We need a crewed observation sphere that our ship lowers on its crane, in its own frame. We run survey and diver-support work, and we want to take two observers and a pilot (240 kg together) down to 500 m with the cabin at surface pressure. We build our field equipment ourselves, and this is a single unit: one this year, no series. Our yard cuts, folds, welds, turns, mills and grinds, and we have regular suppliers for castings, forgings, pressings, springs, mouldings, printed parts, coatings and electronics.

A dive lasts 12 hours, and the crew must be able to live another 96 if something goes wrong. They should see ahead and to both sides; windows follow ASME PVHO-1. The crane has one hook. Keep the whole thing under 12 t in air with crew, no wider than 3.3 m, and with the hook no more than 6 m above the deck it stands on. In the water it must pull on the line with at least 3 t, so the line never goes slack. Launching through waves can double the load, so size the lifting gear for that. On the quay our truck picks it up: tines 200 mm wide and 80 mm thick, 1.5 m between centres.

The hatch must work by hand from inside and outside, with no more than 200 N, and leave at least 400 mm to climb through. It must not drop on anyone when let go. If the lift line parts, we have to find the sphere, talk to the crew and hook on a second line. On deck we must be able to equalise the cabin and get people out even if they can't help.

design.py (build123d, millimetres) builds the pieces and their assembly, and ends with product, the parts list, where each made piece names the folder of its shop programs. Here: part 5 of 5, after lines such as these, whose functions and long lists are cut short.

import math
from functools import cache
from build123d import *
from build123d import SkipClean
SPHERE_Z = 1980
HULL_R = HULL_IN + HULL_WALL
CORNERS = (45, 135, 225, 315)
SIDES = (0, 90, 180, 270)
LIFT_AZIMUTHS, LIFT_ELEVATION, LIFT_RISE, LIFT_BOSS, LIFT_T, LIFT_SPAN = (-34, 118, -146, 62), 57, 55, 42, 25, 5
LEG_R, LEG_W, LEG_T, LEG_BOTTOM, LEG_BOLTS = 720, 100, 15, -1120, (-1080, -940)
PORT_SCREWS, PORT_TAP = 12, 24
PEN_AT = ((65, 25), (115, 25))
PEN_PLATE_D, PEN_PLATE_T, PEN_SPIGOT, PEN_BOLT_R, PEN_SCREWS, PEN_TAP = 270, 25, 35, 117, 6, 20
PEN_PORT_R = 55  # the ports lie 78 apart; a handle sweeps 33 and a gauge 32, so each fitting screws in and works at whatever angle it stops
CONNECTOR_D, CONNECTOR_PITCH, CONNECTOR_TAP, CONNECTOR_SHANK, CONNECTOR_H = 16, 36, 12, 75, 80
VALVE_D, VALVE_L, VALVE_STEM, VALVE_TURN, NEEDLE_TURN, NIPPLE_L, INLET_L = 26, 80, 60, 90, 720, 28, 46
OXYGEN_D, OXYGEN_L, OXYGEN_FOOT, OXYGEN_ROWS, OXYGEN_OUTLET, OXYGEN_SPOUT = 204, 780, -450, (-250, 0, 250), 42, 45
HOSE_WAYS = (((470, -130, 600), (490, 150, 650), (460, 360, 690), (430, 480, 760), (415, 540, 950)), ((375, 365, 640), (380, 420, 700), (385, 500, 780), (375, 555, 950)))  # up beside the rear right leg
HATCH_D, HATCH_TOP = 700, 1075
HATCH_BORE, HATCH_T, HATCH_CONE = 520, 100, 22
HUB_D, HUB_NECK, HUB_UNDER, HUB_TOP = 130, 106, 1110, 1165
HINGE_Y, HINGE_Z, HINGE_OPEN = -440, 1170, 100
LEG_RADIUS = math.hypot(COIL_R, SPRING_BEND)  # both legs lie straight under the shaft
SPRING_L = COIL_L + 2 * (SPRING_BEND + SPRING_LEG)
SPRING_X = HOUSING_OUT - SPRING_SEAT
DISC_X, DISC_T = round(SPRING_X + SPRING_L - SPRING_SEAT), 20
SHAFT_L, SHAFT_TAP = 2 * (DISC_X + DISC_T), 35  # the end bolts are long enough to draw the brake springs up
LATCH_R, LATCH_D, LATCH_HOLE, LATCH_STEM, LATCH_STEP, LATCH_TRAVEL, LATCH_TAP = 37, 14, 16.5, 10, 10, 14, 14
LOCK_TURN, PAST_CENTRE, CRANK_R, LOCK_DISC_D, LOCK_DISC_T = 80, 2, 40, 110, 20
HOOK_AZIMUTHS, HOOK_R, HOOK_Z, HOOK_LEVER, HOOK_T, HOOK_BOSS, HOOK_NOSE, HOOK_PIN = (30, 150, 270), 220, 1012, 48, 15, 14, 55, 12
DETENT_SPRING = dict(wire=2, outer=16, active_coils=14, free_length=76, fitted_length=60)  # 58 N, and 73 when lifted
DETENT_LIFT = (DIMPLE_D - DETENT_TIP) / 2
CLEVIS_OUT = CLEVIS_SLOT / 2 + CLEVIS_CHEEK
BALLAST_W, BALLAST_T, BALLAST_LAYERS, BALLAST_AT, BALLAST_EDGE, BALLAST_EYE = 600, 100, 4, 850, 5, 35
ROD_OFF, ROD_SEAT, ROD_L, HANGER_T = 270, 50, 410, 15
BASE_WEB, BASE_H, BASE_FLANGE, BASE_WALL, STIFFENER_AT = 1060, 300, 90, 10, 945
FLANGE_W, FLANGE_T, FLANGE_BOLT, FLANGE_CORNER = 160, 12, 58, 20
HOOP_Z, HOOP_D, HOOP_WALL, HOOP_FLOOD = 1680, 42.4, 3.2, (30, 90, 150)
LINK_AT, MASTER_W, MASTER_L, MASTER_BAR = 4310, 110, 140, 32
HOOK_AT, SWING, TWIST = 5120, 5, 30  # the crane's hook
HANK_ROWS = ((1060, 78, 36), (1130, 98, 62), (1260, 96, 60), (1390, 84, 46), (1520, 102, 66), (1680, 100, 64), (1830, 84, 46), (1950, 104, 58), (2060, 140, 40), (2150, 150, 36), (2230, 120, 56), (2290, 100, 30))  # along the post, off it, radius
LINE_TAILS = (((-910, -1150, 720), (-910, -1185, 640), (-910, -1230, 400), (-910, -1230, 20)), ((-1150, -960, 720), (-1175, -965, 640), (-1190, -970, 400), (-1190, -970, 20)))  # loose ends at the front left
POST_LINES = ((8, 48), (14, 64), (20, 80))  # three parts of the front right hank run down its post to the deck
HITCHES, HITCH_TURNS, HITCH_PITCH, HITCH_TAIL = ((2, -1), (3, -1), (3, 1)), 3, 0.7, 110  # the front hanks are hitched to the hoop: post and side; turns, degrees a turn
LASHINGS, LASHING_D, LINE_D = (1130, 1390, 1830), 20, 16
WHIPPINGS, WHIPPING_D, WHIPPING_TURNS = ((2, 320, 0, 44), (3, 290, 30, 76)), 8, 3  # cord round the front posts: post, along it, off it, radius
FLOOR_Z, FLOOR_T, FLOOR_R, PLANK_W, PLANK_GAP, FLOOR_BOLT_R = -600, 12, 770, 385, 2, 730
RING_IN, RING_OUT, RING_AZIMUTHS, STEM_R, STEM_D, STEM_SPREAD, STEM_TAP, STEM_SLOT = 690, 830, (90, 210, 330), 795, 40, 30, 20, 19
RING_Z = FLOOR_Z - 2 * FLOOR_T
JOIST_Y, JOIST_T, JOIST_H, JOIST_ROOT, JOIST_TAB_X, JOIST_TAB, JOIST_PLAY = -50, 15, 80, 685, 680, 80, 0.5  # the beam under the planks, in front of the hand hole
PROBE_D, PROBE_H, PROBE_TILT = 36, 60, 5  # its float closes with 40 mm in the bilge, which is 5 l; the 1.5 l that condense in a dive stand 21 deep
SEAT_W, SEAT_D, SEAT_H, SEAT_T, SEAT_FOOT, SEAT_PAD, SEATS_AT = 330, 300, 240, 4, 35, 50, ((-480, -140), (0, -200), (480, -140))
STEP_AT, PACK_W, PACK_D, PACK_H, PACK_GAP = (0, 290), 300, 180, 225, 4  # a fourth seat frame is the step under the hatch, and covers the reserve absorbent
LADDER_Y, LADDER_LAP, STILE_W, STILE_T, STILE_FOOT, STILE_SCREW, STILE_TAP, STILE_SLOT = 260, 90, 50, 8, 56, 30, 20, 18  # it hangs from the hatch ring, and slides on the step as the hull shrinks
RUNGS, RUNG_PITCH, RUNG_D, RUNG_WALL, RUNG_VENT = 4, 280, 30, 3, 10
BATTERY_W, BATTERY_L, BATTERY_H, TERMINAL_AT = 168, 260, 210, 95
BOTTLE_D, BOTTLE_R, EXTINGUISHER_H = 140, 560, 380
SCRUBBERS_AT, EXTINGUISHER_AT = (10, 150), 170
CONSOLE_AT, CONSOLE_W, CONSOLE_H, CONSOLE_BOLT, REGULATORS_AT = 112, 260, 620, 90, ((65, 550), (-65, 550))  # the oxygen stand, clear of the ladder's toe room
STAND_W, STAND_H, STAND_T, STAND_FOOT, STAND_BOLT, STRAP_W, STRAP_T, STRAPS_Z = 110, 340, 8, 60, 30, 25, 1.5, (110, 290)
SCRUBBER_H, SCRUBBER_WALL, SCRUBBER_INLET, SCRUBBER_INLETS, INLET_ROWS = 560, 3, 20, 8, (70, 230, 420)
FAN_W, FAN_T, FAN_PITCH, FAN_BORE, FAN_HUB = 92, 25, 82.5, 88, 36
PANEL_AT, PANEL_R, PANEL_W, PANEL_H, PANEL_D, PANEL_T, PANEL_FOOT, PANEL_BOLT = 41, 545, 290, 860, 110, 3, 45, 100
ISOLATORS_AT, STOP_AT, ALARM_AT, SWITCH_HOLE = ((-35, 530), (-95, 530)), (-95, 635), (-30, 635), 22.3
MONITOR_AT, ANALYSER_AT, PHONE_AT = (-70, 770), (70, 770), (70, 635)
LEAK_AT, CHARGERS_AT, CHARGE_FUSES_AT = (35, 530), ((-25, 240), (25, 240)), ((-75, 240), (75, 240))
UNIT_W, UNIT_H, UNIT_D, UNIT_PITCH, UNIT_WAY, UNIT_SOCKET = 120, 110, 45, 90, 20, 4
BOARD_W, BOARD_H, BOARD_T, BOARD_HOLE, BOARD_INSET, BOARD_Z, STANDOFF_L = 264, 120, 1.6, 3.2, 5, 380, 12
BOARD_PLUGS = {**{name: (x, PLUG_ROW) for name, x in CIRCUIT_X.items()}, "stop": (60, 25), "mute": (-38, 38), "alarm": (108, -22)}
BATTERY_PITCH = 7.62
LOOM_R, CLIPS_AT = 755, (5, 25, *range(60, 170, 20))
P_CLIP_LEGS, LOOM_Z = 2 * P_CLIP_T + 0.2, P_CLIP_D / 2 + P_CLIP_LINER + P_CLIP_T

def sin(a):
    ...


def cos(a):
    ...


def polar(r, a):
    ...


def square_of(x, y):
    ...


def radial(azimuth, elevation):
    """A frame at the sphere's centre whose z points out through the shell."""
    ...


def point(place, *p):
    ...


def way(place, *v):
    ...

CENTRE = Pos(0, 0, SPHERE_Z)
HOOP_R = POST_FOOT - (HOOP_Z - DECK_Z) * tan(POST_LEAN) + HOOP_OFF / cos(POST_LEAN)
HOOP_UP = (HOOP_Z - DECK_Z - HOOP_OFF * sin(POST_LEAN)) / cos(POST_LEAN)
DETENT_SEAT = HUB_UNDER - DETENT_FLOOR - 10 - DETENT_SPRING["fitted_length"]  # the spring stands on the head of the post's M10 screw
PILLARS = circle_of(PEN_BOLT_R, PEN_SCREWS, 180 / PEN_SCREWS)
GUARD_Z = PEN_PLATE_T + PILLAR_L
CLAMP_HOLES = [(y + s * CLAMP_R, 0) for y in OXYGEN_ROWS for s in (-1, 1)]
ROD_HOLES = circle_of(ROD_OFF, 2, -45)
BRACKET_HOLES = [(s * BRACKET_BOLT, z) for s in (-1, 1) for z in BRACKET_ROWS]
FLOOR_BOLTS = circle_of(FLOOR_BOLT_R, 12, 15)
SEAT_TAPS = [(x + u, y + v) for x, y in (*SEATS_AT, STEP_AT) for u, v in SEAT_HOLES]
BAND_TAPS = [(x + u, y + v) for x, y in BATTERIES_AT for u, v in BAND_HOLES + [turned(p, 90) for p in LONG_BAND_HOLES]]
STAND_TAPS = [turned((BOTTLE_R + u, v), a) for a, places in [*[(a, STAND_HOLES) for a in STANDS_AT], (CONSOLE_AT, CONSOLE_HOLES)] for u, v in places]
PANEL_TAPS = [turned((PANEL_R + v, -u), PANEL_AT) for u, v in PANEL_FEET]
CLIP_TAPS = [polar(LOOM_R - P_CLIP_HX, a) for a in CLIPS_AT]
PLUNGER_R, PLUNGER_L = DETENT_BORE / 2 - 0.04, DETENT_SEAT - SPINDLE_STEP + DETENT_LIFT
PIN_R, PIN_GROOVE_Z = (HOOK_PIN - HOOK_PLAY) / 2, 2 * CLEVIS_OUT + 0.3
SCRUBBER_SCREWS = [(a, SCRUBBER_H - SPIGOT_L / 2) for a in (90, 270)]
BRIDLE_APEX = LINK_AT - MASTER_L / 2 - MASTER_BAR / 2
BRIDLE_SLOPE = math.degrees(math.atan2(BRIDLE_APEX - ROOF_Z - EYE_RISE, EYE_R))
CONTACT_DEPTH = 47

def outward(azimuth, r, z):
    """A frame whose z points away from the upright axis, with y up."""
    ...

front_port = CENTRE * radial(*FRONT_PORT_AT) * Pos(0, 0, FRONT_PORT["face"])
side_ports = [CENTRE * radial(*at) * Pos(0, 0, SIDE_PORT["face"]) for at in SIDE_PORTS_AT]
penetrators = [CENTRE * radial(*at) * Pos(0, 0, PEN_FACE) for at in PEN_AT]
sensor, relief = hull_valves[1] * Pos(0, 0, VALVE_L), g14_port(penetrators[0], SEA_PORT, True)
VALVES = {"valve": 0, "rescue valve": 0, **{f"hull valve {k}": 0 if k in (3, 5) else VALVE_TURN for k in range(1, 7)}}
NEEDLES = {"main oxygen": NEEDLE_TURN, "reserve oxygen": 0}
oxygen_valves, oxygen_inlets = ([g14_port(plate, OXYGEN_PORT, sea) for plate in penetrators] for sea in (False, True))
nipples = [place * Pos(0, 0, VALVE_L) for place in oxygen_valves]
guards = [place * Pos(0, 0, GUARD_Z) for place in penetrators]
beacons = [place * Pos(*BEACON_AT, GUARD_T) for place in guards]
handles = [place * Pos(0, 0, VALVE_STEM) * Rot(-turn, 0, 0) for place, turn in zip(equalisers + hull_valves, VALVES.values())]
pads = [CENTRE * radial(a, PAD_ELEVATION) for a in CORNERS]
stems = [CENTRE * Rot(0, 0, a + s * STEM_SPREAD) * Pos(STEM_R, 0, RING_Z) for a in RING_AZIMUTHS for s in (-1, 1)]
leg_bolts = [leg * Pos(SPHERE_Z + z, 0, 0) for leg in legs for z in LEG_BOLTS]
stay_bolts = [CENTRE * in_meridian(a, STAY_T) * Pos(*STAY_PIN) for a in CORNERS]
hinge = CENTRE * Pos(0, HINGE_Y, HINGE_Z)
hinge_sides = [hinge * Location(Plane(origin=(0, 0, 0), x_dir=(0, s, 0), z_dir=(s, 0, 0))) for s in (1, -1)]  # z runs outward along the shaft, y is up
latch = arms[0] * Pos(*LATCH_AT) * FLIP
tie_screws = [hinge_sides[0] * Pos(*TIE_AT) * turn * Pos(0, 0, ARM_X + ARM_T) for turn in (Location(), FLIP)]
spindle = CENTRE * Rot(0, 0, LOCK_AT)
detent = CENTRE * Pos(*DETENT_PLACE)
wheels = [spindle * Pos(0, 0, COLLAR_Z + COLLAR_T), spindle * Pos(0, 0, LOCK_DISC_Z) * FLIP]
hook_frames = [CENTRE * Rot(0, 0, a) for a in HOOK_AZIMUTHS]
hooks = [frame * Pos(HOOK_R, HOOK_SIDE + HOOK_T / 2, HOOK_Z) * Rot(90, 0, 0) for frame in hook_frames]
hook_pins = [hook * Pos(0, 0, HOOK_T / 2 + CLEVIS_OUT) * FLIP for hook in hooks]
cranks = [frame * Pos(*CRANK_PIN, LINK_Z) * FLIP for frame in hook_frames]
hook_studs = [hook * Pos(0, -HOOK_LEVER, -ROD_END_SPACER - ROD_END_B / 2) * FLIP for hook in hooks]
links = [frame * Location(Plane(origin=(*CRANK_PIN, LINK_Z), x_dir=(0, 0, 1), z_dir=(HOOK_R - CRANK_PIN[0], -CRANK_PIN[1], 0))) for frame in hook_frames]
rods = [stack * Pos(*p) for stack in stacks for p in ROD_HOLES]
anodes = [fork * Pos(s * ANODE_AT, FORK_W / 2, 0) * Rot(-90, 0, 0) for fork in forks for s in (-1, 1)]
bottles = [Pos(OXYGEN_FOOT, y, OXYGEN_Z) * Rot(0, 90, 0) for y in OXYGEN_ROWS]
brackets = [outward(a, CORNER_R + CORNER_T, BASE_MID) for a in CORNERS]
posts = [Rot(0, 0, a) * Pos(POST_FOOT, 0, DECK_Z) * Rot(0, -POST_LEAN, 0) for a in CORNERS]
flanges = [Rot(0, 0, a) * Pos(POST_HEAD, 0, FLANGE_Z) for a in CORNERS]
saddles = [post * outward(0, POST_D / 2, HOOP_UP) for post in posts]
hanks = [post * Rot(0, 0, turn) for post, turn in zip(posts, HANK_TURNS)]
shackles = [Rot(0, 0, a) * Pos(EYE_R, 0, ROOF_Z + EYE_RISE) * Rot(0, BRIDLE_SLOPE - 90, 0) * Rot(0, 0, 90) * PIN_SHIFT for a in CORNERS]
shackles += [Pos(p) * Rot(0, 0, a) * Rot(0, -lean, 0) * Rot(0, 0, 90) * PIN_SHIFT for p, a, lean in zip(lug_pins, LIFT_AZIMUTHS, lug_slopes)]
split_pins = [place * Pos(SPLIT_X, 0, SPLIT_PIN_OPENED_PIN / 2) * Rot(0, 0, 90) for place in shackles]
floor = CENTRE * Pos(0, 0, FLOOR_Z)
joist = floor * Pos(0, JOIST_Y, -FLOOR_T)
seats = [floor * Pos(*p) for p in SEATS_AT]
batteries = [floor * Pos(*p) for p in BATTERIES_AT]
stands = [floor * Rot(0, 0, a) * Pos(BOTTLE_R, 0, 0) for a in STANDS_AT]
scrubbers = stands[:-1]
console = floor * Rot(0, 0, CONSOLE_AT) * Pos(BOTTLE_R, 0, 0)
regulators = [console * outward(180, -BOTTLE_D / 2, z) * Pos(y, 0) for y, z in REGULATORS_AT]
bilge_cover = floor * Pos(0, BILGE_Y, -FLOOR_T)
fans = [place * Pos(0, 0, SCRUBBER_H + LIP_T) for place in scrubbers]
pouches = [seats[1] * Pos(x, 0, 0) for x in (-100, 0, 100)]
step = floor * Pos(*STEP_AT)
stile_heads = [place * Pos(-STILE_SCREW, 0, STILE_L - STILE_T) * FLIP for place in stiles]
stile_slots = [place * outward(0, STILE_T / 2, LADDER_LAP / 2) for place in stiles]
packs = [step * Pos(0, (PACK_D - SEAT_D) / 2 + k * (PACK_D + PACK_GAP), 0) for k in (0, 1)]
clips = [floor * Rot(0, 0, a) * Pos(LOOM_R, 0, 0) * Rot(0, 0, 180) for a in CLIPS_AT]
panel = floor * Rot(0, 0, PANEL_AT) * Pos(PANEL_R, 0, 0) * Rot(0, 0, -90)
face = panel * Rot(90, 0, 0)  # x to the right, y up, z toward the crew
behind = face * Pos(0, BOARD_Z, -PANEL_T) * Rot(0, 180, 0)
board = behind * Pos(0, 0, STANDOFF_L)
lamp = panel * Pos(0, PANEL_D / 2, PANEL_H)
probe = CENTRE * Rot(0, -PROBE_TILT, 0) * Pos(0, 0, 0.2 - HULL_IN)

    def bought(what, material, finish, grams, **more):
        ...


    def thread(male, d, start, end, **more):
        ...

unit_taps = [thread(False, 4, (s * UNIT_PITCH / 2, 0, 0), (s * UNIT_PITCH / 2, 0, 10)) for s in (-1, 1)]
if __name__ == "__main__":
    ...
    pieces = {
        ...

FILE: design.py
        "Cabin lamp": bought("LED cabin lamp with switch, 24 V 5 W", "PC", "white plastic", 220, threads=unit_taps),
        "Standoff": bought(f"spacer M3x{STANDOFF_L}, female-female, brass", "brass C360", "brass", 2, threads=[thread(False, 3, (0, 0, 0), (0, 0, STANDOFF_L))]),
        "Bilge probe": bought("float switch in a guard with magnet base, closes 35 mm over it, 24 V 0.5 A", "PVC", "grey plastic", 90),
    }
    pieces["Ballast sole"]["threads"] = [thread(False, 20, (*p, BALLAST_T), (*p, 0)) for p in ROD_HOLES]

    def copies(name, count, first=1):
        return [f"{name}-{k}" for k in range(first, first + count)]

    def joined(how, name, others, first=1):
        """Copy k of the piece to the k-th of the others."""
        return [[a, b, how] for a, b in zip(copies(name, len(others), first), others)]

    def each(names, times):
        return [name for name in names for _ in range(times)]

    def xyz(v):
        return [round(c, 4) for c in v]

    def at(place, *p):
        return xyz(point(place, *p or (0, 0, 0)))

    def axis(place, *v):
        return xyz(way(place, *v or (0, 0, 1)))

    # What holds what
    UP, LOW = "Upper shell-1", "Lower shell-1"
    beams = ["Side beam-1", "Front beam-1", "Side beam-2", "Front beam-2"]
    corner_beams = [beams[k] for k in (0, 2, 2, 0)], [beams[k] for k in (1, 1, 3, 3)]
    welds = {
        "Upper shell": [[LOW]], "Hatch ring": [[UP]], "Front seat": [[LOW]], "Side seat": [[LOW] * 2], "Penetrator ring": [[UP] * 2], "Lifting lug": [[UP] * 4], "Stay lug": [[UP] * 4],
        "Leg lug": [[LOW] * 4], "Strut pad": [[LOW] * 4], "Foot pipe": [[LOW] * 4, copies("Foot plate", 4)], "Stem": [[LOW] * 6], "Hinge shelf": [["Hatch ring-1"]], "Shelf rib": [[UP], ["Hinge shelf-1"]],
        "Lid dome": [["Lid ring-1"], ["Lid hub-1"]], "Arm pad": [["Lid ring-1"]], "Lid grip": [["Lid ring-1"]], "Hook pad": [["Lid ring-1"] * 3], "Spring cover": [copies("Spring disc", 2)],
        "Ballast hanger": corner_beams, "Corner plate": corner_beams, "Deck plate": corner_beams, "Side beam": [["Front beam-1"] * 2, ["Front beam-2"] * 2], "Fork pocket": [["Front beam-1"] * 2, ["Front beam-2"] * 2],
        "Cross beam": [["Fork pocket-1"] * 2, ["Fork pocket-2"] * 2], "Stiffener": [each(beams, 2)], "Upright": [each(copies("Cross beam", 2), 2)],
        "Bottle bearer": [["Cross beam-1"] * 2, ["Cross beam-2"] * 2], "Strut": [copies("Deck plate", 4), copies("Strut cap", 4)], "Strut gusset": [copies("Deck plate", 4), copies("Strut", 4)],
        "Post shoe": [copies("Bracket back", 4)], "Bracket rib": [each(copies("Bracket back", 4), 2), each(copies("Post shoe", 4), 2)],
        "Post": [copies("Post shoe", 4), copies("Post flange", 4), copies("Stay", 4)], "Post head": [copies("Post flange", 4, 5), copies("Head plate", 4)],
        "Top beam": [["Top plate-1"] * 4, copies("Head plate", 4), ["Head plate-4", *copies("Head plate", 3)], [*copies("Top beam", 3, 2), "Top beam-1"]], "Pad eye": [["Top plate-1"] * 4],
        "Hoop half": [["Hoop half-2"]], "Hoop saddle": [each(copies("Hoop half", 2), 2)], "Ladder rung": [[stile] * RUNGS for stile in copies("Ladder stile", 2)],
    }
    held_by_straps = [*copies("Scrubber can", 2), "Extinguisher-1"]
    joins = [
        *[pair for name, lists in welds.items() for others in lists for pair in joined("weld", name, others)],
        ["Spindle bush-1", "Lid hub-1", "press"], ["Limit pin-1", "Spindle-1", "press"],
        *joined("press", "Hinge bush", copies("Hinge housing", 2)),
        *joined("glue", "Strut cushion", copies("Strut cap", 4)), *joined("glue", "Seat pad", copies("Seat", 3)), *joined("glue", "Scrubber grid", copies("Scrubber can", 2)),
        *joined("tie", "Bottle strap", held_by_straps * 2), *joined("tie", "Bottle strap", copies("Bottle stand", len(stands)) * 2),
        # The round slings are endless, and the main one is choked through the master link; each is drawn as a strap with two eyes
        *joined("linked", "Shackle bow", ["Bridle-1"] * 4 + ["Front safety sling-1", "Rear safety sling-1"]), ["Main sling-1", "Bridle-1", "linked"],
        *joined("linked", "Shackle pin", copies("Pad eye", 4) + copies("Lifting lug", 2)),
        *[pair for tied in (copies("Post", 4), copies("Line hank", 4)) for pair in joined("tie", "Lower lashing", tied) + joined("tie", "Upper lashing", tied * 2)],
        *joined("snap", "Grommet", ["Panel-1"] * 3), ["Knot-1", "Hoop half-2", "tie"], ["Bilge probe-1", LOW, "magnet"],
        *joined("rests", "Mask pouch", ["Left plank-1", "Left plank-1", "Right plank-1"]), ["Mask pouch-2", "Right plank-1", "rests"],
        *[pair for side in ("Left", "Right") for name, count in (("Absorbent pack", 2), ("Bilge cover", 1)) for pair in joined("rests", name, [f"{side} plank-1"] * count)],
        *joined("glue", "Bottle liner", copies("Bottle bearer", 2)),
    ]

    # What moves
    bodies = {
        "frame": [],
        "lid": ["Lid ring-1", "Lid dome-1", "Lid hub-1", "Arm pad-1", "Lid grip-1", "Inner hatch seal-1", "Outer hatch seal-1", "Hinge shaft-1", "Arm tie-1", "Spindle bush-1", "Gland-1", "Detent post-1", "Detent screw-1",
                *[c for name, count in {"Hinge arm": 2, "Arm screw": 4, "Tie screw": 2, "Hinge key": 6, "Spring arbor": 2, "Brake spring": 2, "Spring disc": 2, "Spring cover": 2, "Shaft washer": 2, "Shaft bolt": 2,
                                        "Packing": 1, "Arm shim": 2, "Gland screw": 4, "Hook pad": 3, "Hook clevis": 3, "Clevis screw": 6, "Hook pin": 3, "Hook pin clip": 3}.items() for c in copies(name, count)]],
        "spindle": ["Spindle-1", "Limit pin-1", "Circlip-1", "Lock disc-1",
                    *[c for name, count in {"Spindle key": 2, "Handwheel": 2, "Wheel washer": 2, "Wheel screw": 2, "Crank ball": 3, "Ball spacer": 3, "Ball screw": 3}.items() for c in copies(name, count)]],
        **{f"hook {k}": [f"Hook-{k}", f"Hook ball-{k}", f"Ball spacer-{k + 3}", f"Ball screw-{k + 3}"] for k in (1, 2, 3)},
        **{f"link {k}": [f"{name}-{k}" for name in ("Lock link", "Crank rod end", "Hook rod end", "Left-hand locknut", "Locknut")] for k in (1, 2, 3)},
        "latch": ["Latch bolt-1", "Latch ring-1", "Latch knob-1"],
        "detent": ["Detent plunger-1"],
        **{name: [handle] for name, handle in zip(VALVES, copies("Valve handle", len(VALVES)))},
        **{name: [knob] for name, knob in zip(NEEDLES, copies("Oxygen knob", 2))},
        **{f"fan {k}": [f"Fan rotor-{k}"] for k in (1, 2)},
    }
    joints = [
        # On a still deck the brakes keep the lid from falling; on a rolling one they are thin, and the hinge still needs its oil damper. 200 N at the grip move the lid, and the latch bolt secures it open.
        {"name": "hatch", "type": "hinge", "on": "frame", "moves": "lid", "at": at(hinge), "axis": [1, 0, 0], "range": [0, HINGE_OPEN], "after": {"lock": LOCK_TURN}, "holds_by": ["Spring arbor-1", "Hinge bush-1"]},
        {"name": "lock", "type": "hinge", "on": "lid", "moves": "spindle", "at": at(spindle, 0, 0, HUB_UNDER), "axis": [0, 0, 1], "range": [0, LOCK_TURN], "after": {"hatch": 0}, "holds_by": ["Detent plunger-1", "Lock disc-1"]},
        {"name": "detent", "type": "slide", "on": "lid", "moves": "detent", "at": at(detent, 0, 0, DETENT_SEAT - PLUNGER_L / 3), "axis": [0, 0, 1], "range": [0, DETENT_LIFT]},
        *[{"name": f"hook {k}", "type": "hinge", "on": "lid", "moves": f"hook {k}", "at": at(hook, 0, 0, HOOK_T / 2), "axis": axis(hook, 0, 0, -1), "range": [-1, 52]} for k, hook in enumerate(hooks, 1)],
        *[{"name": f"link {k}", "type": "ball", "on": "spindle", "moves": f"link {k}", "at": at(crank), "axis": [0, 0, 1], "range": {"tilt": [-13, 13], "lean": [-13, 13], "turn": [-100, 5]}} for k, crank in enumerate(cranks, 1)],
        {"name": "latch", "type": "slide", "on": "lid", "moves": "latch", "at": at(latch), "axis": [1, 0, 0], "range": [0, LATCH_TRAVEL], "after": {"lock": LOCK_TURN, "hatch": HINGE_OPEN}, "holds_by": ["Latch ring-1", "Hinge arm-1"]},
        *[{"name": name, "type": "hinge", "on": "frame", "moves": name, "at": at(place, -10, 0, 0), "axis": axis(place, -1, 0, 0), "range": [-turn, VALVE_TURN - turn], "holds_by": [*bodies[name], body]}
          for (name, turn), place, body in zip(VALVES.items(), handles, copies("Equalising valve", 2) + copies("Hull valve", 6))],
        *[{"name": name, "type": "hinge", "on": "frame", "moves": name, "at": at(place, -10, 0, VALVE_STEM), "axis": axis(place, -1, 0, 0), "range": [-turn, NEEDLE_TURN - turn], "holds_by": [*bodies[name], body]}
          for (name, turn), place, body in zip(NEEDLES.items(), oxygen_valves, copies("Oxygen valve", 2))],
        *[{"name": f"fan {k}", "type": "hinge", "on": "frame", "moves": f"fan {k}", "at": at(fan, 0, 0, FAN_T / 2), "axis": [0, 0, 1]} for k, fan in enumerate(fans, 1)],
    ]
    stops = [
        {"joint": "hatch", "at": 0, "between": ["Lid ring-1", "Hatch ring-1"]},
        {"joint": "hatch", "at": HINGE_OPEN, "between": ["Hinge arm-1", "Hinge shelf-1"]},
        *[{"joint": "lock", "at": end, "between": ["Limit pin-1", "Gland-1"]} for end in (0, LOCK_TURN)],
        {"joint": "latch", "at": 0, "between": ["Latch bolt-1", "Hinge arm-1"]},
        {"joint": "latch", "at": LATCH_TRAVEL, "between": ["Latch knob-1", "Hinge arm-1"]},
    ]

    # Order of assembly
    def put(names, toward=(0, 0, 1), travel=200):
        return {"put": [names] if isinstance(names, str) else names, "from": xyz(toward), "travel": travel}

    def along(name, places, travel=80, v=(0, 0, 1), first=1):
        """Each copy comes along an axis of its own; copies that come the same way share a step."""
        ways = {}
        for copy, place in zip(copies(name, len(places), first), places):
            ways.setdefault(tuple(axis(place, *v)), []).append(copy)
        return [put(names, toward, travel) for toward, names in ways.items()]

    def group(name, *steps):
        return {"group": name, "steps": list(steps)}

    def first(*names):
        return {"put": list(names)}

    def by_hatch(copy, middle, *moves, height=100):
        """A piece with its middle there leaves by these moves, then toward the sphere's axis, and up through the hatch."""
        there = sum((Vector(m) for m in moves), Vector(middle))
        return {"put": [copy], "path": [*[xyz(m) for m in moves], xyz(Vector(0, 0, SPHERE_Z + height) - there), [0, 0, 2 * HULL_R]]}

    def lowered(name, places, lift, height=100):
        return [by_hatch(copy, place.position, way(place, 0, 0, lift), height=height) for copy, place in zip(copies(name, len(places)), places)]

    def tipped(copy, place, middle, end):
        """A long flat piece stands up on its -y end, and slides out through the hatch."""
        angle = math.degrees(math.atan2(HATCH_TOP - HATCH_T / 2 + SPHERE_Z - place.position.Z, end))
        slope = way(place, 0, cos(angle), sin(angle))
        return {"put": [copy], "turn": {"at": at(place, 0, -end, 0), "axis": axis(place, 1, 0, 0), "angle": angle}, "path": [xyz(slope * 60), axis(place, -middle, 0, 0), xyz(slope * 2 * HULL_R)]}

    def in_place(how, *names):
        return [{"put": [name], "in_place": how} for name in names]

    corner_frames = [Rot(0, 0, a) for a in CORNERS]
    OUT, DOWN = (1, 0, 0), (0, 0, -1)
    hull_steps = [
        first(LOW), *along("Front seat", [front_port], 150), *along("Side seat", side_ports, 150), put(copies("Stem", 6), travel=900),
        group("upper half", first(UP), put("Hatch ring-1"), *along("Penetrator ring", penetrators, 150)), put("@upper half"),
        *along("Lifting lug", [radial(a, LIFT_ELEVATION) for a in LIFT_AZIMUTHS], 150), *along("Stay lug", corner_frames, 150, OUT), put(copies("Leg lug", 4), DOWN, 400), *along("Strut pad", pads),
        put(copies("Foot pipe", 4), DOWN, 300), put(copies("Foot plate", 4), DOWN, 50), put("Shelf rib-1"), put("Hinge shelf-1"),
    ]
    base_steps = [
        first("Front beam-1"), put(copies("Fork pocket", 2), (0, -1, 0), 100), put("Front beam-2", (0, -1, 0)), put("Side beam-1", OUT), put("Side beam-2", (-1, 0, 0)), put(copies("Cross beam", 2), travel=250),
        *along("Stiffener", [Rot(0, 0, a) for a in each(SIDES, 2)], 120, OUT), *along("Corner plate", corner_frames, 100, OUT), put(copies("Ballast hanger", 4), DOWN, 50), put(copies("Deck plate", 4), travel=50),
        put(copies("Strut", 4), travel=100), *along("Strut gusset", corner_frames, 100, (-1, 0, 0)), *along("Strut cap", pads, 100, DOWN), put(copies("Upright", 4), travel=700), put(copies("Bottle bearer", 2), travel=700),
        *along("Strut cushion", pads, 100, DOWN), *along("Anode", anodes), *along("Anode bolt", each(anodes, 2), 40),
        put(copies("Bottle liner", 2), DOWN, BASE_H), put(copies("Oxygen bottle", len(bottles)), DOWN, BASE_H), put(copies("Bottle clamp", 2 * len(bottles)), DOWN, BASE_H), put(copies("Clamp nut", 2 * len(CLAMP_HOLES)), travel=60),
    ]

    def post_steps(k):
        return [first(f"Bracket back-{k}"), put(f"Post shoe-{k}", travel=50), put(copies("Bracket rib", 2, 2 * k - 1), axis(corner_frames[k - 1], *OUT)), put(f"Post-{k}", travel=50), put(f"Post flange-{k}", travel=50),
                put(f"Stay-{k}", axis(corner_frames[k - 1], 0, 1, 0), 100)]

    top_steps = [
        first("Top plate-1"), *[put(copy, DOWN) for copy in copies("Top beam", 4)], put(copies("Head plate", 4), DOWN, 50), put(copies("Post head", 4), DOWN, 50), put(copies("Post flange", 4, 5), DOWN, 50), put(copies("Pad eye", 4), travel=50),
    ]

    def scrubber_steps(k):
        place = scrubbers[k - 1]
        return [first(f"Scrubber can-{k}"), put(f"Scrubber grid-{k}", DOWN, 80), put(f"Soda lime cartridge-{k}", travel=SCRUBBER_H), put(f"Scrubber cap-{k}", travel=40),
                *along("Cap screw", [place * outward(a, 0, 0) for a, _ in SCRUBBER_SCREWS], 30, first=2 * k - 1), put([f"Fan frame-{k}", f"Fan rotor-{k}"], travel=40), put(copies("Fan screw", 4, 4 * k - 3), travel=50)]

    crew, shell = axis(face), axis(behind)
    panel_steps = [
        first("Panel-1"), put(copies("Standoff", 6), shell, 150), put(copies("Standoff screw", 6), crew, 30), put("Board-1", shell, 150), put(copies("Board screw", 6), shell, 150),
        *[step for front, back in ((copies("Isolator knob", 2), copies("Isolator contacts", 2)), ("Stop button-1", "Stop contacts-1"), ("Alarm lens-1", "Alarm block-1"), ("Leak button-1", "Leak block-1"),
                                  (copies("Charge socket", 2), copies("Socket block", 2)), (copies("Fuse holder", 2), copies("Fuse block", 2))) for step in (put(front, crew, 40), put(back, shell, 150))],
        put(copies("Grommet", 2), crew, 20), put("Grommet-3", travel=20),
        put(["Cabin monitor-1", "Telephone-1", "Spare analyser-1"], crew, 40), put(copies("Unit screw", 6), shell, 150), put("Cabin lamp-1", travel=40),
        {"put": copies("Unit screw", 2, 7), "path": [[0, 0, -20], axis(behind, 0, 0, 150)]},
    ]

    def floor_screws(name, places, z):
        return lowered(name, [floor * Pos(*p, z) for p in places], 40)

    cabin_steps = [
        by_hatch("Bilge probe-1", probe.position, (0, 0, 50)),
        *[tipped(f"Ring segment-{k}", CENTRE * Rot(0, 0, a) * Pos(0, 0, RING_Z), (RING_OUT + RING_IN * cos(60)) / 2, RING_OUT * sin(60)) for k, a in enumerate(RING_AZIMUTHS, 1)],
        *lowered("Slip washer", stems, 30), *lowered("Stem screw", stems, 45), tipped("Floor beam-1", joist * Rot(0, 0, 90), JOIST_Y, JOIST_TAB_X + JOIST_TAB / 2),
        *[tipped(f"{name} plank-1", floor * Pos(0, 0, -FLOOR_T), (k - 1.5) * PLANK_W, FLOOR_R) for k, name in ((0, "Left side"), (3, "Right side"), (1, "Left"), (2, "Right"))],
        *floor_screws("Floor screw", FLOOR_BOLTS, 0), *lowered("Bilge cover", [bilge_cover], 40),
        *[{**fitting, "put": [*fitting["put"], liner]} for fitting, liner in zip(lowered("Cable clip", clips, 40), copies("Clip liner", len(clips)))],
        *floor_screws("Clip screw", CLIP_TAPS, P_CLIP_LEGS),
        *lowered("Bottle stand", [place * Pos(BOTTLE_D / 2, 0, 0) for place in stands], STAND_H + 20),
        group("oxygen stand", first("Oxygen stand-1"), put(copies("Regulator", 2), axis(regulators[0]), 40), put(copies("Regulator screw", 4), axis(console, *OUT), 30)),
        by_hatch("@oxygen stand", point(console, BOTTLE_D / 2, 0, 0), way(console, -BOTTLE_D, 0, 10), height=-300),
        *[by_hatch(copy, point(floor, *p, 0), (0, 0, CONSOLE_H + 60)) for copy, p in zip(copies("Stand screw", len(STAND_TAPS)), STAND_TAPS)],
        *[group(f"scrubber {k}", *scrubber_steps(k)) for k in (1, 2)],
        *[by_hatch(copy, place.position, way(place, -2 * BOTTLE_D, 0, 10), height=-300) for copy, place in zip(["@scrubber 1", "@scrubber 2", "Extinguisher-1"], stands)],
        *in_place("tied", *copies("Bottle strap", 2 * len(stands))),
        *[by_hatch(copy, place.position, (0, 0, 10), height=-300) for copy, place in zip(copies("Battery", 2), batteries)], *lowered("Battery band", batteries, BATTERY_H + 30), *lowered("Long band", batteries, BATTERY_H + 30),
        *[by_hatch(copy, point(floor, *p, 0), (0, 0, BATTERY_H + 40)) for copy, p in zip(copies("Band screw", 8), BAND_TAPS)],
        *lowered("Mask pouch", pouches, 200), *lowered("Absorbent pack", packs, PACK_H + 20), *lowered("Seat", seats, SCRUBBER_H + 60), *lowered("Step", [step], SEAT_H + 10),
        *[by_hatch(copy, point(floor, *p, 0), (0, 0, SEAT_H + 40)) for copy, p in zip(copies("Seat screw", len(SEAT_TAPS)), SEAT_TAPS)], *lowered("Seat pad", [place * Pos(0, 0, SEAT_H) for place in seats], 60),
        group("panel", *panel_steps), by_hatch("@panel", panel.position, (0, 0, SEAT_H + 2 * SEAT_PAD), height=-200),
        *[by_hatch(copy, point(floor, *p, 0), (0, 0, SEAT_H + 30), way(panel, 0, -PANEL_FOOT - 15, 0)) for copy, p in zip(copies("Panel screw", len(PANEL_TAPS)), PANEL_TAPS)],
        group("ladder", first("Ladder stile-1"), put(copies("Ladder rung", RUNGS), (-1, 0, 0), 50), put("Ladder stile-2", (-1, 0, 0), 50)), {"put": ["@ladder"], "path": [[0, -LADDER_Y, 0], [0, 0, 2 * HULL_R]]},
        *[by_hatch(copy, place.position, way(place, 0, 0, 40), (0, -LADDER_Y / 2, 0), (0, 0, lift)) for name, places, lift in (("Ladder screw", stile_heads, -50), ("Stile washer", stile_slots, 200), ("Stile screw", stile_slots, 200))
          for copy, place in zip(copies(name, 2), places)],
    ]

    def port_steps(side, places, count):
        return [*along(f"{side} window", places, 120), *along(f"{side} window seal", places, 40), *along(f"{side} gasket", places, 40), *along(f"{side} retainer", places, 40), *along(f"{side} port screw", each(places, count), 60)]

    def plate_steps(k, inside, outside):
        out, inward = axis(penetrators[k - 1]), axis(penetrators[k - 1], *DOWN)
        return [first(f"Penetrator plate-{k}"), put(f"Penetrator seal-{k}", inward, 40), put(f"Connector-{k}", out, 100), put(copies("Connector screw", 2, 2 * k - 1), out, 100),
                *[put([f"Hull valve-{n}", f"Valve handle-{n + 2}"], inward, 100) for n in range(3 * k - 2, 3 * k + 1)], put([f"Oxygen valve-{k}", f"Oxygen knob-{k}"], inward, 100),
                *[put(names, inward, 100) for names in (f"Hose nipple-{k}", f"Depth gauge-{k}", *inside)], *[put(names, out, 100) for names in (f"Oxygen inlet-{k}", *outside)]]

    def link_steps(k):
        to_hook, to_crank = axis(links[k - 1]), axis(links[k - 1], *DOWN)
        return [first(f"Lock link-{k}"),
                group(f"crank end {k}", first(f"Crank rod end-{k}", f"Crank ball-{k}"), put(f"Left-hand locknut-{k}", to_hook, 40)), put(f"@crank end {k}", to_crank, 40),
                group(f"hook end {k}", first(f"Hook rod end-{k}", f"Hook ball-{k}"), put(f"Locknut-{k}", to_crank, 40)), put(f"@hook end {k}", to_hook, 40)]

    lid_steps = [
        first("Lid ring-1"), put("Lid dome-1", travel=100), put("Lid hub-1", travel=100), put(copies("Hook pad", 3), DOWN, 50), put(["Arm pad-1", "Lid grip-1"], travel=50),
        put("Spindle bush-1", travel=80), put("Packing-1", travel=60), put("Gland-1", travel=60), put(copies("Gland screw", 4), travel=50),
        group("spindle", first("Spindle-1"), put("Limit pin-1", axis(spindle, *OUT), 30)), put("@spindle", travel=320), put("Circlip-1", DOWN, 200), put(copies("Spindle key", 2), axis(spindle, *OUT), 20),
        *[put(f"Detent {name}-1", DOWN, 200) for name in ("post", "screw", "spring", "plunger")],
        put("Lock disc-1", DOWN, 100), *along("Hook clevis", hook_frames, 60, DOWN), put(copies("Clevis screw", 6), DOWN, 60),
        *[step for k in (1, 2, 3) for step in (put(f"Ball spacer-{k}", DOWN, 100), group(f"link {k}", *link_steps(k)), put(f"@link {k}", DOWN, 100))], put(copies("Ball screw", 3), DOWN, 45),
        *along("Handwheel", wheels), *along("Wheel washer", wheels, 40), *along("Wheel screw", wheels, 50), put("Outer hatch seal-1", DOWN, 200), put("Inner hatch seal-1", DOWN, 200),
    ]
    hinge_steps = [
        first("Hinge shaft-1"), put(copies("Hinge key", 2), travel=20),
        group("latch", first("Latch bolt-1"), put("Latch ring-1", (-1, 0, 0), 40)), group("latch arm", first("Hinge arm-1"), put("@latch", OUT, 70), put("Latch knob-1", (-1, 0, 0), 20)),
        put("@latch arm", OUT, SHAFT_L / 2), put("Hinge arm-2", (-1, 0, 0), SHAFT_L / 2), put("Arm tie-1", travel=100), *along("Tie screw", tie_screws),
        *[step for k, side in enumerate(hinge_sides, 1) for step in (group(f"housing {k}", first(f"Hinge housing-{k}"), put(f"Hinge bush-{k}", axis(side), 50)), put(f"@housing {k}", axis(side), DISC_X))],
    ]
    spring_steps = [
        put(copies("Hinge key", 2, 3), travel=20), *along("Spring arbor", hinge_sides, DISC_X), *along("Brake spring", hinge_sides, DISC_X), put("Right spring-1", OUT, DISC_X), put("Left spring-1", (-1, 0, 0), DISC_X),
        *[step for k, side in enumerate(hinge_sides, 1) for step in (group(f"cover {k}", first(f"Spring disc-{k}"), put(f"Spring cover-{k}", axis(side, *DOWN), 60)), put(f"@cover {k}", axis(side), DISC_X))],
        *along("Hinge key", hinge_sides, 50, first=5), *along("Shaft washer", hinge_sides, 20), *along("Shaft bolt", hinge_sides, 40),
    ]

    def by_port(copy, middle, *moves):
        there, inside = sum((Vector(m) for m in moves), Vector(middle)), point(front_port, 0, 0, -HULL_R / 2)
        return {"put": [copy], "path": [*[xyz(m) for m in moves], xyz(inside - there), axis(front_port, 0, 0, 2 * HULL_R)]}

    def hook_steps(k):
        pin, stud, drop = hook_pins[k - 1], hook_studs[k - 1], (0, 0, -250)
        return [by_port(f"Hook-{k}", point(hooks[k - 1], 20, -HOOK_LEVER / 2, 0), drop), by_port(f"Hook pin-{k}", point(pin, 0, 0, CLEVIS_OUT), way(pin, 0, 0, -48), drop),
                by_port(f"Hook pin clip-{k}", point(pin, 0, 0, PIN_GROOVE_Z), way(pin, 0, -22, 0), way(pin, 0, 0, 20), drop), by_port(f"Ball spacer-{k + 3}", stud.position, drop),
                by_port(f"Ball screw-{k + 3}", stud.position, way(stud, 0, 0, 40), drop)]

    def rod_way(x):
        """Out of the beam's channel, or from under the deck plate."""
        return [math.copysign(400, x) * (1 if abs(x) > BASE_WEB else -1), 0, 0]

    def sideways(name, first_move):
        """The bolts of the post flanges come round the post."""
        bolts = [(flange, y) for flange in flanges for _, y in square_of(FLANGE_BOLT, FLANGE_BOLT)]
        return [{"put": [copy], "path": [first_move, axis(flange, 0, 4 * y, 0), axis(flange, 800, 0, 0)]} for copy, (flange, y) in zip(copies(name, 16), bolts)]

    order = [
        first(*copies("Ballast sole", 4)), *[put(copies("Ballast plate", 4, 4 * k + 1), travel=100) for k in range(BALLAST_LAYERS - 1)], put(copies("Ballast rod", 8), travel=ROD_L),
        group("base", *base_steps), put("@base", travel=100),
        *[{"put": [copy], "path": [[0, 0, 60], rod_way(rod.position.X), [0, 0, BASE_H]]} for name in ("Rod washer", "Rod nut") for copy, rod in zip(copies(name, 8), rods)],
        group("hull", *hull_steps), put("@hull", travel=1000), *along("Leg packer", corner_frames, LEG_W + 10, OUT), *along("Leg bolt", leg_bolts, 70), *along("Leg nut", leg_bolts, 40, DOWN),
        *cabin_steps,
        group("plate 1", *plate_steps(1, ["Depth sensor-1"], ["Relief valve-1"])),
        group("plate 2", *plate_steps(2, [["Equalising valve-1", "Valve handle-1"], "Flow fuse-1"], [["Equalising valve-2", "Valve handle-2"], "Blanking plug-1"])),
        *[put(f"@plate {k}", axis(place), 250) for k, place in enumerate(penetrators, 1)], *along("Penetrator screw", each(penetrators, PEN_SCREWS), 60),
        *along("Guard pillar", each(guards, len(PILLARS)), 120), *along("Guard plate", guards, 40), *along("Guard screw", each(guards, len(PILLARS)), 180), *along("Pinger", beacons[:1], 30), *along("Transducer", beacons[1:], 30),
        # The lid is locked in its cone before the hinge is screwed down, so that the seat sets the hinge's place.
        group("lid", *lid_steps), put("@lid", travel=300), *hook_steps(1), *hook_steps(2), *hook_steps(3),
        put(copies("Arm shim", 2), travel=30), group("hinge", *hinge_steps), put("@hinge"), put(copies("Arm screw", 4), travel=60), put(copies("Housing screw", 4), travel=150), *spring_steps,

        *port_steps("Front", [front_port], PORT_SCREWS), *port_steps("Side", side_ports, PORT_SCREWS),
        *[step for k, frame in enumerate(corner_frames, 1) for step in (group(f"post {k}", *post_steps(k)), put(f"@post {k}", axis(frame, *OUT), 600))],
        *along("Bracket bolt", each(brackets, len(BRACKET_HOLES)), 50), *along("Stay bolt", stay_bolts, 60), *along("Stay nut", stay_bolts, 40, DOWN),
        group("hoop", first("Hoop half-1"), put("Hoop half-2", (0, -1, 0), 50), *along("Hoop saddle", saddles, 50, DOWN)), put("@hoop", travel=1700),
        *[{"put": [copy], "path": [axis(saddle, 0, 0, -120), axis(saddle, 300, 0, 0), axis(frame, 900, 0, 0)]} for copy, saddle, frame in zip(copies("U-bolt", 4), saddles, corner_frames)], *along("U-bolt nut", each(saddles, 2), 60),
        group("top frame", *top_steps), put("@top frame", travel=600), *sideways("Flange bolt", [0, 0, 55]), *sideways("Flange nut", [0, 0, -23]),
        *along("Shackle bow", shackles, 120), *in_place("threaded", "Bridle-1", "Main sling-1", "Front safety sling-1", "Rear safety sling-1"), *along("Shackle pin", shackles, 160, OUT),
        *along("Shackle nut", shackles, 60, (-1, 0, 0)), *along("Split pin", split_pins, 50),
        *in_place("wound", *copies("Line hank", 4)), *in_place("tied", *copies("Lower lashing", 4), *copies("Upper lashing", 8), "Knot-1"),
    ]

    # Main rail: Battery-2, 24 V, 1.1 A, through the first isolator and fuse F1 (7.5 A).
    # Reserve rail: Battery-1, 24 V, through the second isolator, fuse F2 (7.5 A) and relay K1, which holds it back until the main rail is dead.
    # Each battery is charged on deck from a 29 V 5 A charger, through a socket and a 7.5 A fuse of its own on the panel. They lie ahead of the isolator, so the cabin stays dead meanwhile.
    # Seven circuits take either rail, each through two diodes and a 1 A fuse of its own: cabin monitor (0.13 A), telephone and lamp (0.21 A each), the two fan motors
    # (0.25 A each, with their own drivers, each behind its own contact of the stop button), the fan alarm and the leak alarm (0.06 A each). Batteries, loads, stop button, the two lamps and the probe have six kinds of plug.
    # The fan alarm's lamp and buzzer answer both fans standing without supply. The bilge probe lights the leak button and sounds a second buzzer;
    # the button silences that one until the bilge is dry, and stays lit. The spare analyser and the pinger run on their own cells.
    # Each battery holds 1280 Wh. A dive of 12 h at 26 W takes 312; the reserve alone gives 96 h at 11 W, with one fan, the monitor and the telephone idle. Neither pole touches the hull.
    # The depth sensor and the data line end at the monitor, the telephone line at the telephone; both lines pass a connector and follow the bridle up to the ship.
    # Should the hoist part, the telephone works through its transducer, and an ROV can follow the pinger. To hook on the ship's second line it still needs a pick-up sling on the two free lifting lugs, which has yet to be worked out. The ballast is bolted on.
    # Oxygen goes at 200 bar from each bank through a restrictor, an armoured hose, a non-return inlet and a hull valve to its regulator. A leak in the cabin gives 15 l/min at most:
    # the monitor calls at 23% after 8 min, and that hull valve is shut. The hoses are cleaned for oxygen, bear 60 bar from outside, and are drawn as cables
    # The ties that hold the leads to the shell and the bridle are left out
    def lead(d, colour, *stations):
        steps = [(b - a).normalized() for a, b in zip(stations, stations[1:])]
        ways = [steps[0], *[(a + b).normalized() for a, b in zip(steps, steps[1:])], steps[-1]]
        return {"d": d, "finish": colour, "through": [["frame", xyz(p), xyz(v)] for p, v in zip(stations, ways)]}

    def on(place, *points):
        return [point(place, *p) for p in points]

    def hitch(k, side):
        r, start = HOOP_D / 2 + LINE_D / 2 + 1, CORNERS[k] + side * 4
        turns = [Vector(*polar(HOOP_R + r * sin(a), start + side * HITCH_PITCH * a / 360), HOOP_Z + r * cos(a)) for a in range(60, 360 * HITCH_TURNS + 91, 60)]
        return lead(LINE_D, LINE, point(hanks[k], HANK_ROWS[0][1], 0, HANK_ROWS[0][0] + 20), *turns, turns[-1] + Vector(*polar(LINE_D / 2, CORNERS[k]), -HITCH_TAIL))

    def whipping(k, z, off, r):
        return lead(WHIPPING_D, LINE, *on(posts[k], *[(r * cos(a), off + r * sin(a), z + 2 * WHIPPING_D * a / 360) for a in range(0, 360 * WHIPPING_TURNS + 1, 45)]))

    def plug(name, pole=0):
        """The last stretch of a lead into its terminal on the board."""
        x, y = BOARD_PLUGS[name]
        return on(board, (x + pole * BATTERY_PITCH / 2, y, 55), (x + pole * BATTERY_PITCH / 2, y, BOARD_T))

    def behind_panel(spot, depth):
        return on(face, (*spot, -depth - 35), (*spot, -depth))

    def terminal(k, pole):
        return on(batteries[k], *[(pole * BATTERY_W / 4, TERMINAL_AT + y, BATTERY_H + 7) for y in (9, 45)])

    def loom(k, *azimuths):
        """The k-th of four leads through the clips at the floor's edge."""
        u, v = square_of(2, 2)[k]
        return [point(floor, *polar(LOOM_R + u, a), LOOM_Z + v) for a in azimuths]

    def to_panel(k, start):
        side, pitch, last = (1, 5, CLIPS_AT[1]) if start < PANEL_AT else (-1, -10, CLIPS_AT[2])
        rising = loom(k, last + 6 * side)[0] + Vector(0, 0, 12)
        return [*loom(k, *range(start, last + side, pitch), last + 2 * side), rising, *on(panel, (side * (70 - 12 * k), PANEL_D + 85, 50))]

    def from_battery(k, pole):
        side = 1 if k else -1
        edge = on(floor, (side * 590, 12 + 5 * (pole > 0), BATTERY_H - 5), (side * 650, 22 + 5 * (pole > 0), 130), (side * 725, 10 + 5 * (pole > 0), 40))
        return [*terminal(k, pole), *edge, *loom(pole > 0, 3 if k else 175), *to_panel(pole > 0, 5 if k else 170)]

    def from_fan(k):
        side = 1 if SCRUBBERS_AT[k] < PANEL_AT else -1
        drop = on(fans[k], (FAN_W / 2, 0, FAN_T / 2), (FAN_W, 0, FAN_T / 2), (2 * FAN_W, 0, -150), (2 * FAN_W + 5, side * 40, 50 - SCRUBBER_H))
        return [*drop, *loom(k + 2, SCRUBBERS_AT[k] + 7 * side), *to_panel(k + 2, SCRUBBERS_AT[k] + 10 * side)]

    def up_to(name, pole=0):
        """A lead comes up behind the board, and turns in to its plug."""
        x, y = BOARD_PLUGS[name]
        return [*on(board, (x + pole * BATTERY_PITCH / 2, y - 90, 115)), *plug(name, pole)]

    def down_to(name, pole=0):
        x, y = BOARD_PLUGS[name]
        return [*on(board, (x + pole * BATTERY_PITCH / 2, y + 45, 85)), *plug(name, pole)]

    def isolator(k, way_in):
        x, z = ISOLATORS_AT[1 - k]
        return behind_panel((x, z + 10 * way_in), CONTACT_DEPTH)

    def by_shell(*stations):
        return [point(CENTRE * radial(azimuth, elevation), 0, 0, r) for azimuth, elevation, r in stations]

    def to_ship(k, side):
        leg = Pos(0, 0, BRIDLE_APEX) * Rot(0, 0, CORNERS[k]) * Rot(0, BRIDLE_SLOPE, 0)
        rest = [(side * 545, 1130, 2720), (side * 680, 990, 3150), (side * 690, 900, 3400)], [(side * 25, 70, LINK_AT), (side * 12, 55, LINK_AT + 300), (side * 12, 45, HOOK_AT - 400)]
        return [*on(penetrators[k], (0, 0, PEN_PLATE_T + CONNECTOR_H), (0, 0, GUARD_Z + 30)), *map(Vector, rest[0]), *on(leg, (950, side * 40, 10), (700, side * 20, 0), (450, side * 27, 0), (250, side * 42, 0)), *map(Vector, rest[1])]

    def from_connector(k):
        return on(penetrators[k], (0, 0, PEN_PLATE_T - CONNECTOR_SHANK), (0, 0, -150), (0, 0, -240))

    def charge_leads(k, name):
        (x, z), (fuse_x, _) = CHARGERS_AT[k], CHARGE_FUSES_AT[k]
        return [lead(4, PLUS, *isolator(1 - k, 1)[::-1], *on(face, (-125 + 8 * k, 490, -PANEL_D - 25), (-120 + 8 * k, z + 70, -PANEL_D - 25)), *behind_panel((fuse_x, z + 10), CONTACT_DEPTH)),
                lead(4, PLUS, *behind_panel((fuse_x, z - 10), CONTACT_DEPTH)[::-1], *behind_panel((x, z - 10), CONTACT_DEPTH)),
                lead(4, MINUS, *behind_panel((x, z + 10), CONTACT_DEPTH)[::-1], *up_to(name, 1))]

    def spout(k, side):
        return on(bottles[k], *[(0, side * y, OXYGEN_L + OXYGEN_OUTLET) for y in (OXYGEN_SPOUT, OXYGEN_SPOUT + 35)])

    def to_inlet(k):
        azimuth = PEN_AT[k][0]
        return [*by_shell((azimuth, -7, HULL_R + 12), (azimuth, 2, HULL_R + 14), (azimuth, 10, HULL_R + 24)), *on(penetrators[k], (175, 0, 50), (125, 0, 125), (PEN_PORT_R + 15, 0, 130)), *on(oxygen_inlets[k], (0, 0, INLET_L + 25), (0, 0, INLET_L))]

    def to_regulator(k, *stations):
        return [*on(nipples[k], (0, 0, NIPPLE_L), (0, 0, NIPPLE_L + 40)), *by_shell(*stations), *on(regulators[k], *[(0, UNIT_H / 2 + NIPPLE_L + up, UNIT_D / 2) for up in (50, 0)])]

    PLUS, MINUS, TWIN, LINE, HOSE = "red rubber", "black rubber", "grey rubber", "white fabric", "stainless steel"
    cables = [
        *[cable for k, name in ((1, "main"), (0, "reserve")) for cable in (
            lead(4, PLUS, *from_battery(k, 1), *on(panel, (ISOLATORS_AT[1 - k][0], PANEL_D + 45, 470)), *isolator(k, 1)),
            lead(4, PLUS, *isolator(k, -1)[::-1], *on(panel, (ISOLATORS_AT[1 - k][0] + 45, PANEL_D + 10 - 15 * k, 505)), *down_to(name, -1)),
            lead(4, MINUS, *from_battery(k, -1), *up_to(name, 1)))],
        *[lead(4, TWIN, *from_fan(k), *up_to(f"fan {k + 1}")) for k in (0, 1)],
        lead(4, TWIN, *on(probe, (0, 0, PROBE_H), (10, 10, PROBE_H + 50)), *on(floor, *[(*polar(r, PANEL_AT + 6), z) for r, z in ((600, -150), (790, -60), (837, -24), (838, 10), (790, 80))]), *up_to("leak")),
        *[lead(4, TWIN, *behind_panel(spot, CONTACT_DEPTH)[::-1], *on(face, (spot[0] - 20, 570, -PANEL_D - 10)), *down_to(name)) for name, spot in (("stop", STOP_AT), ("alarm", ALARM_AT))],
        lead(4, TWIN, *behind_panel(LEAK_AT, CONTACT_DEPTH)[::-1], *down_to("mute")), *charge_leads(0, "main"), *charge_leads(1, "reserve"),
        *[lead(4, TWIN, *behind_panel((x, z - 2.6), -UNIT_SOCKET)[::-1], *on(face, (x / 2, z - 60, -90)), *down_to(name)) for name, (x, z) in (("monitor", MONITOR_AT), ("phone", PHONE_AT))],
        lead(4, TWIN, *on(lamp, (0, 0, UNIT_SOCKET), (0, 0, -25), (-6, 45, -120)), *down_to("lamp")),
        lead(4, TWIN, *on(sensor, (0, 0, 90), (0, 0, 125)), *on(panel, (-110, PANEL_D + 50, 820)), *behind_panel((MONITOR_AT[0] - 2.3, MONITOR_AT[1] + 1.5), -UNIT_SOCKET)),
        lead(4, TWIN, *from_connector(0), *by_shell((58, 19, 820)), *on(panel, (-90, PANEL_D + 50, 780)), *behind_panel((MONITOR_AT[0] + 2.3, MONITOR_AT[1] + 1.5), -UNIT_SOCKET)),
        lead(4, TWIN, *from_connector(1), *by_shell((108, 31, 850), (96, 26, 950), (86, 10, 1000), (65, 4, 1000), (50, 4, 900)), *on(panel, (55, PANEL_D + 50, 640)), *behind_panel((PHONE_AT[0], PHONE_AT[1] + 2.6), -UNIT_SOCKET)),
        lead(10, MINUS, *to_ship(0, 1)), lead(10, MINUS, *to_ship(1, -1)),
        lead(4, MINUS, *on(penetrators[1], (0, 9, PEN_PLATE_T + CONNECTOR_H - 8), (0, 17, GUARD_Z - 20), (0, 18, GUARD_Z + 15)), *on(beacons[1], (0, -40, 25), (0, -25, 28))),
        lead(6, HOSE, *spout(0, 1), *map(Vector, HOSE_WAYS[0]), *by_shell((56, -53, HULL_R + 30), (58, -42, HULL_R + 15), (60, -28, HULL_R + 12), (63, -16, HULL_R + 12)), *to_inlet(0)),
        lead(6, HOSE, *spout(1, 1), *spout(2, -1)[::-1]),
        lead(6, HOSE, *spout(2, 1), *map(Vector, HOSE_WAYS[1]), *by_shell((60, -54, HULL_R + 35), (67, -47, HULL_R + 18), (78, -42, HULL_R + 12), (98, -34, HULL_R + 12), (112, -20, HULL_R + 12)), *to_inlet(1)),
        lead(6, HOSE, *to_regulator(0, (74, 17, 900), (92, 14, 800))), lead(6, HOSE, *to_regulator(1, (117, 17, 780))),
        *[lead(LINE_D, LINE, *map(Vector, tail)) for tail in LINE_TAILS], *[hitch(*at) for at in HITCHES], *[whipping(*at) for at in WHIPPINGS],
        *[lead(LINE_D, LINE, *on(posts[3], *[(x, y, z) for z in (LASHINGS[0], HOOP_UP, HOOP_UP / 2, LINE_D)])) for x, y in POST_LINES],
    ]

    product = {
        "name": "Samudrayaan personnel sphere in its lowering frame",
        "yearly": 1,
        "pieces": pieces,
        "bodies": bodies,
        "joins": joins,
        "joints": joints,
        "stops": stops,
        "loops": [{"between": [f"link {k}", f"hook {k}"], "type": "ball", "at": at(stud), "axis": axis(stud)} for k, stud in enumerate(hook_studs, 1)],
        "springs": [*[{"copy": copy, "from": ["frame", at(side, 0, -LEG_RADIUS, SPRING_X)], "to": ["lid", at(side, 0, -LEG_RADIUS, SPRING_X + SPRING_L)]} for copy, side in zip(("Right spring-1", "Left spring-1"), hinge_sides)],
                    {"copy": "Detent spring-1", "from": ["detent", at(detent, 0, 0, DETENT_SEAT)], "to": ["lid", at(detent, 0, 0, DETENT_SEAT + DETENT_SPRING["fitted_length"])]}],
        "followers": [{"joint": "detent", "between": ["Detent plunger-1", "Lock disc-1"], "toward": -1}],
        "drives": [{"joint": f"fan {k}", "by": [f"Fan frame-{k}", f"Fan rotor-{k}"], "rated": 0.007, "peak": 0.012, "speed": 30000} for k in (1, 2)],
        "tools": [{"on": copy, "at": at(seat, 0, 0, SEAT_H), "payload_kg": 80} for copy, seat in zip(copies("Seat", 3), seats)],
        "order": order,
        "cables": cables,
        "stands": False,
        "mounted": ["Main sling-1", "Front safety sling-1", "Rear safety sling-1"],
        "rocks": {"axis": [0, 1, 0], "centre": [0, 0, HOOK_AT], "range": [-SWING, SWING]},
        "spins": {"axis": [0, 0, 1], "at": [0, 0, HOOK_AT]},
        "show": [
            {"move": {"hull valve 3": VALVE_TURN, "hull valve 5": VALVE_TURN, "valve": VALVE_TURN}, "seconds": 0.3},
            {"move": {"lock": LOCK_TURN, "hatch": 0}, "seconds": 0.8},
            {"move": {"hatch": HINGE_OPEN}, "seconds": 1.2},
            {"move": {"latch": LATCH_TRAVEL}, "seconds": 0.3},
            {"move": {"latch": 0}, "seconds": 0.3},
            {"move": {"hatch": 0}, "seconds": 1.2},
            {"move": {"lock": 0, "hatch": 0, "hull valve 3": 0, "hull valve 5": 0, "valve": 0}, "seconds": 0.8},
            {"move": {"rock": SWING, "spin": TWIST, "fan 1": 720, "fan 2": 720}, "seconds": 0.7},
            {"move": {"rock": -SWING, "spin": -TWIST, "fan 1": 2160, "fan 2": 2160}, "seconds": 1.4},
            {"move": {"rock": 0, "spin": 0, "fan 1": 2880, "fan 2": 2880}, "seconds": 0.7},
        ],
        "carries": [{"on": [seat], "newtons": 800} for seat in copies("Seat", 3)] + [{"on": ["Ladder rung-2"], "newtons": 1200}],
        "spec": {
            "grams": 9500000,
            "size": [2900, 2900, None],
            "volts": 24, "watts": 26, "run_hours": 12,
            "loads": [{"in": shell, "bar": 50} for shell in (UP, LOW)] + [{"joint": joint, "newtons": 200} for joint in ("lock", "hatch")],  # the 50 bar are the sea's at 500 m and act from outside; the cabin stays at 1 bar
            "work": [{"drive": "lock", "by": "arm", "out": "hook 1", "travel": 50}],
            "mates": [["Penetrator plate-1", "G1/4"]],
        },
    }
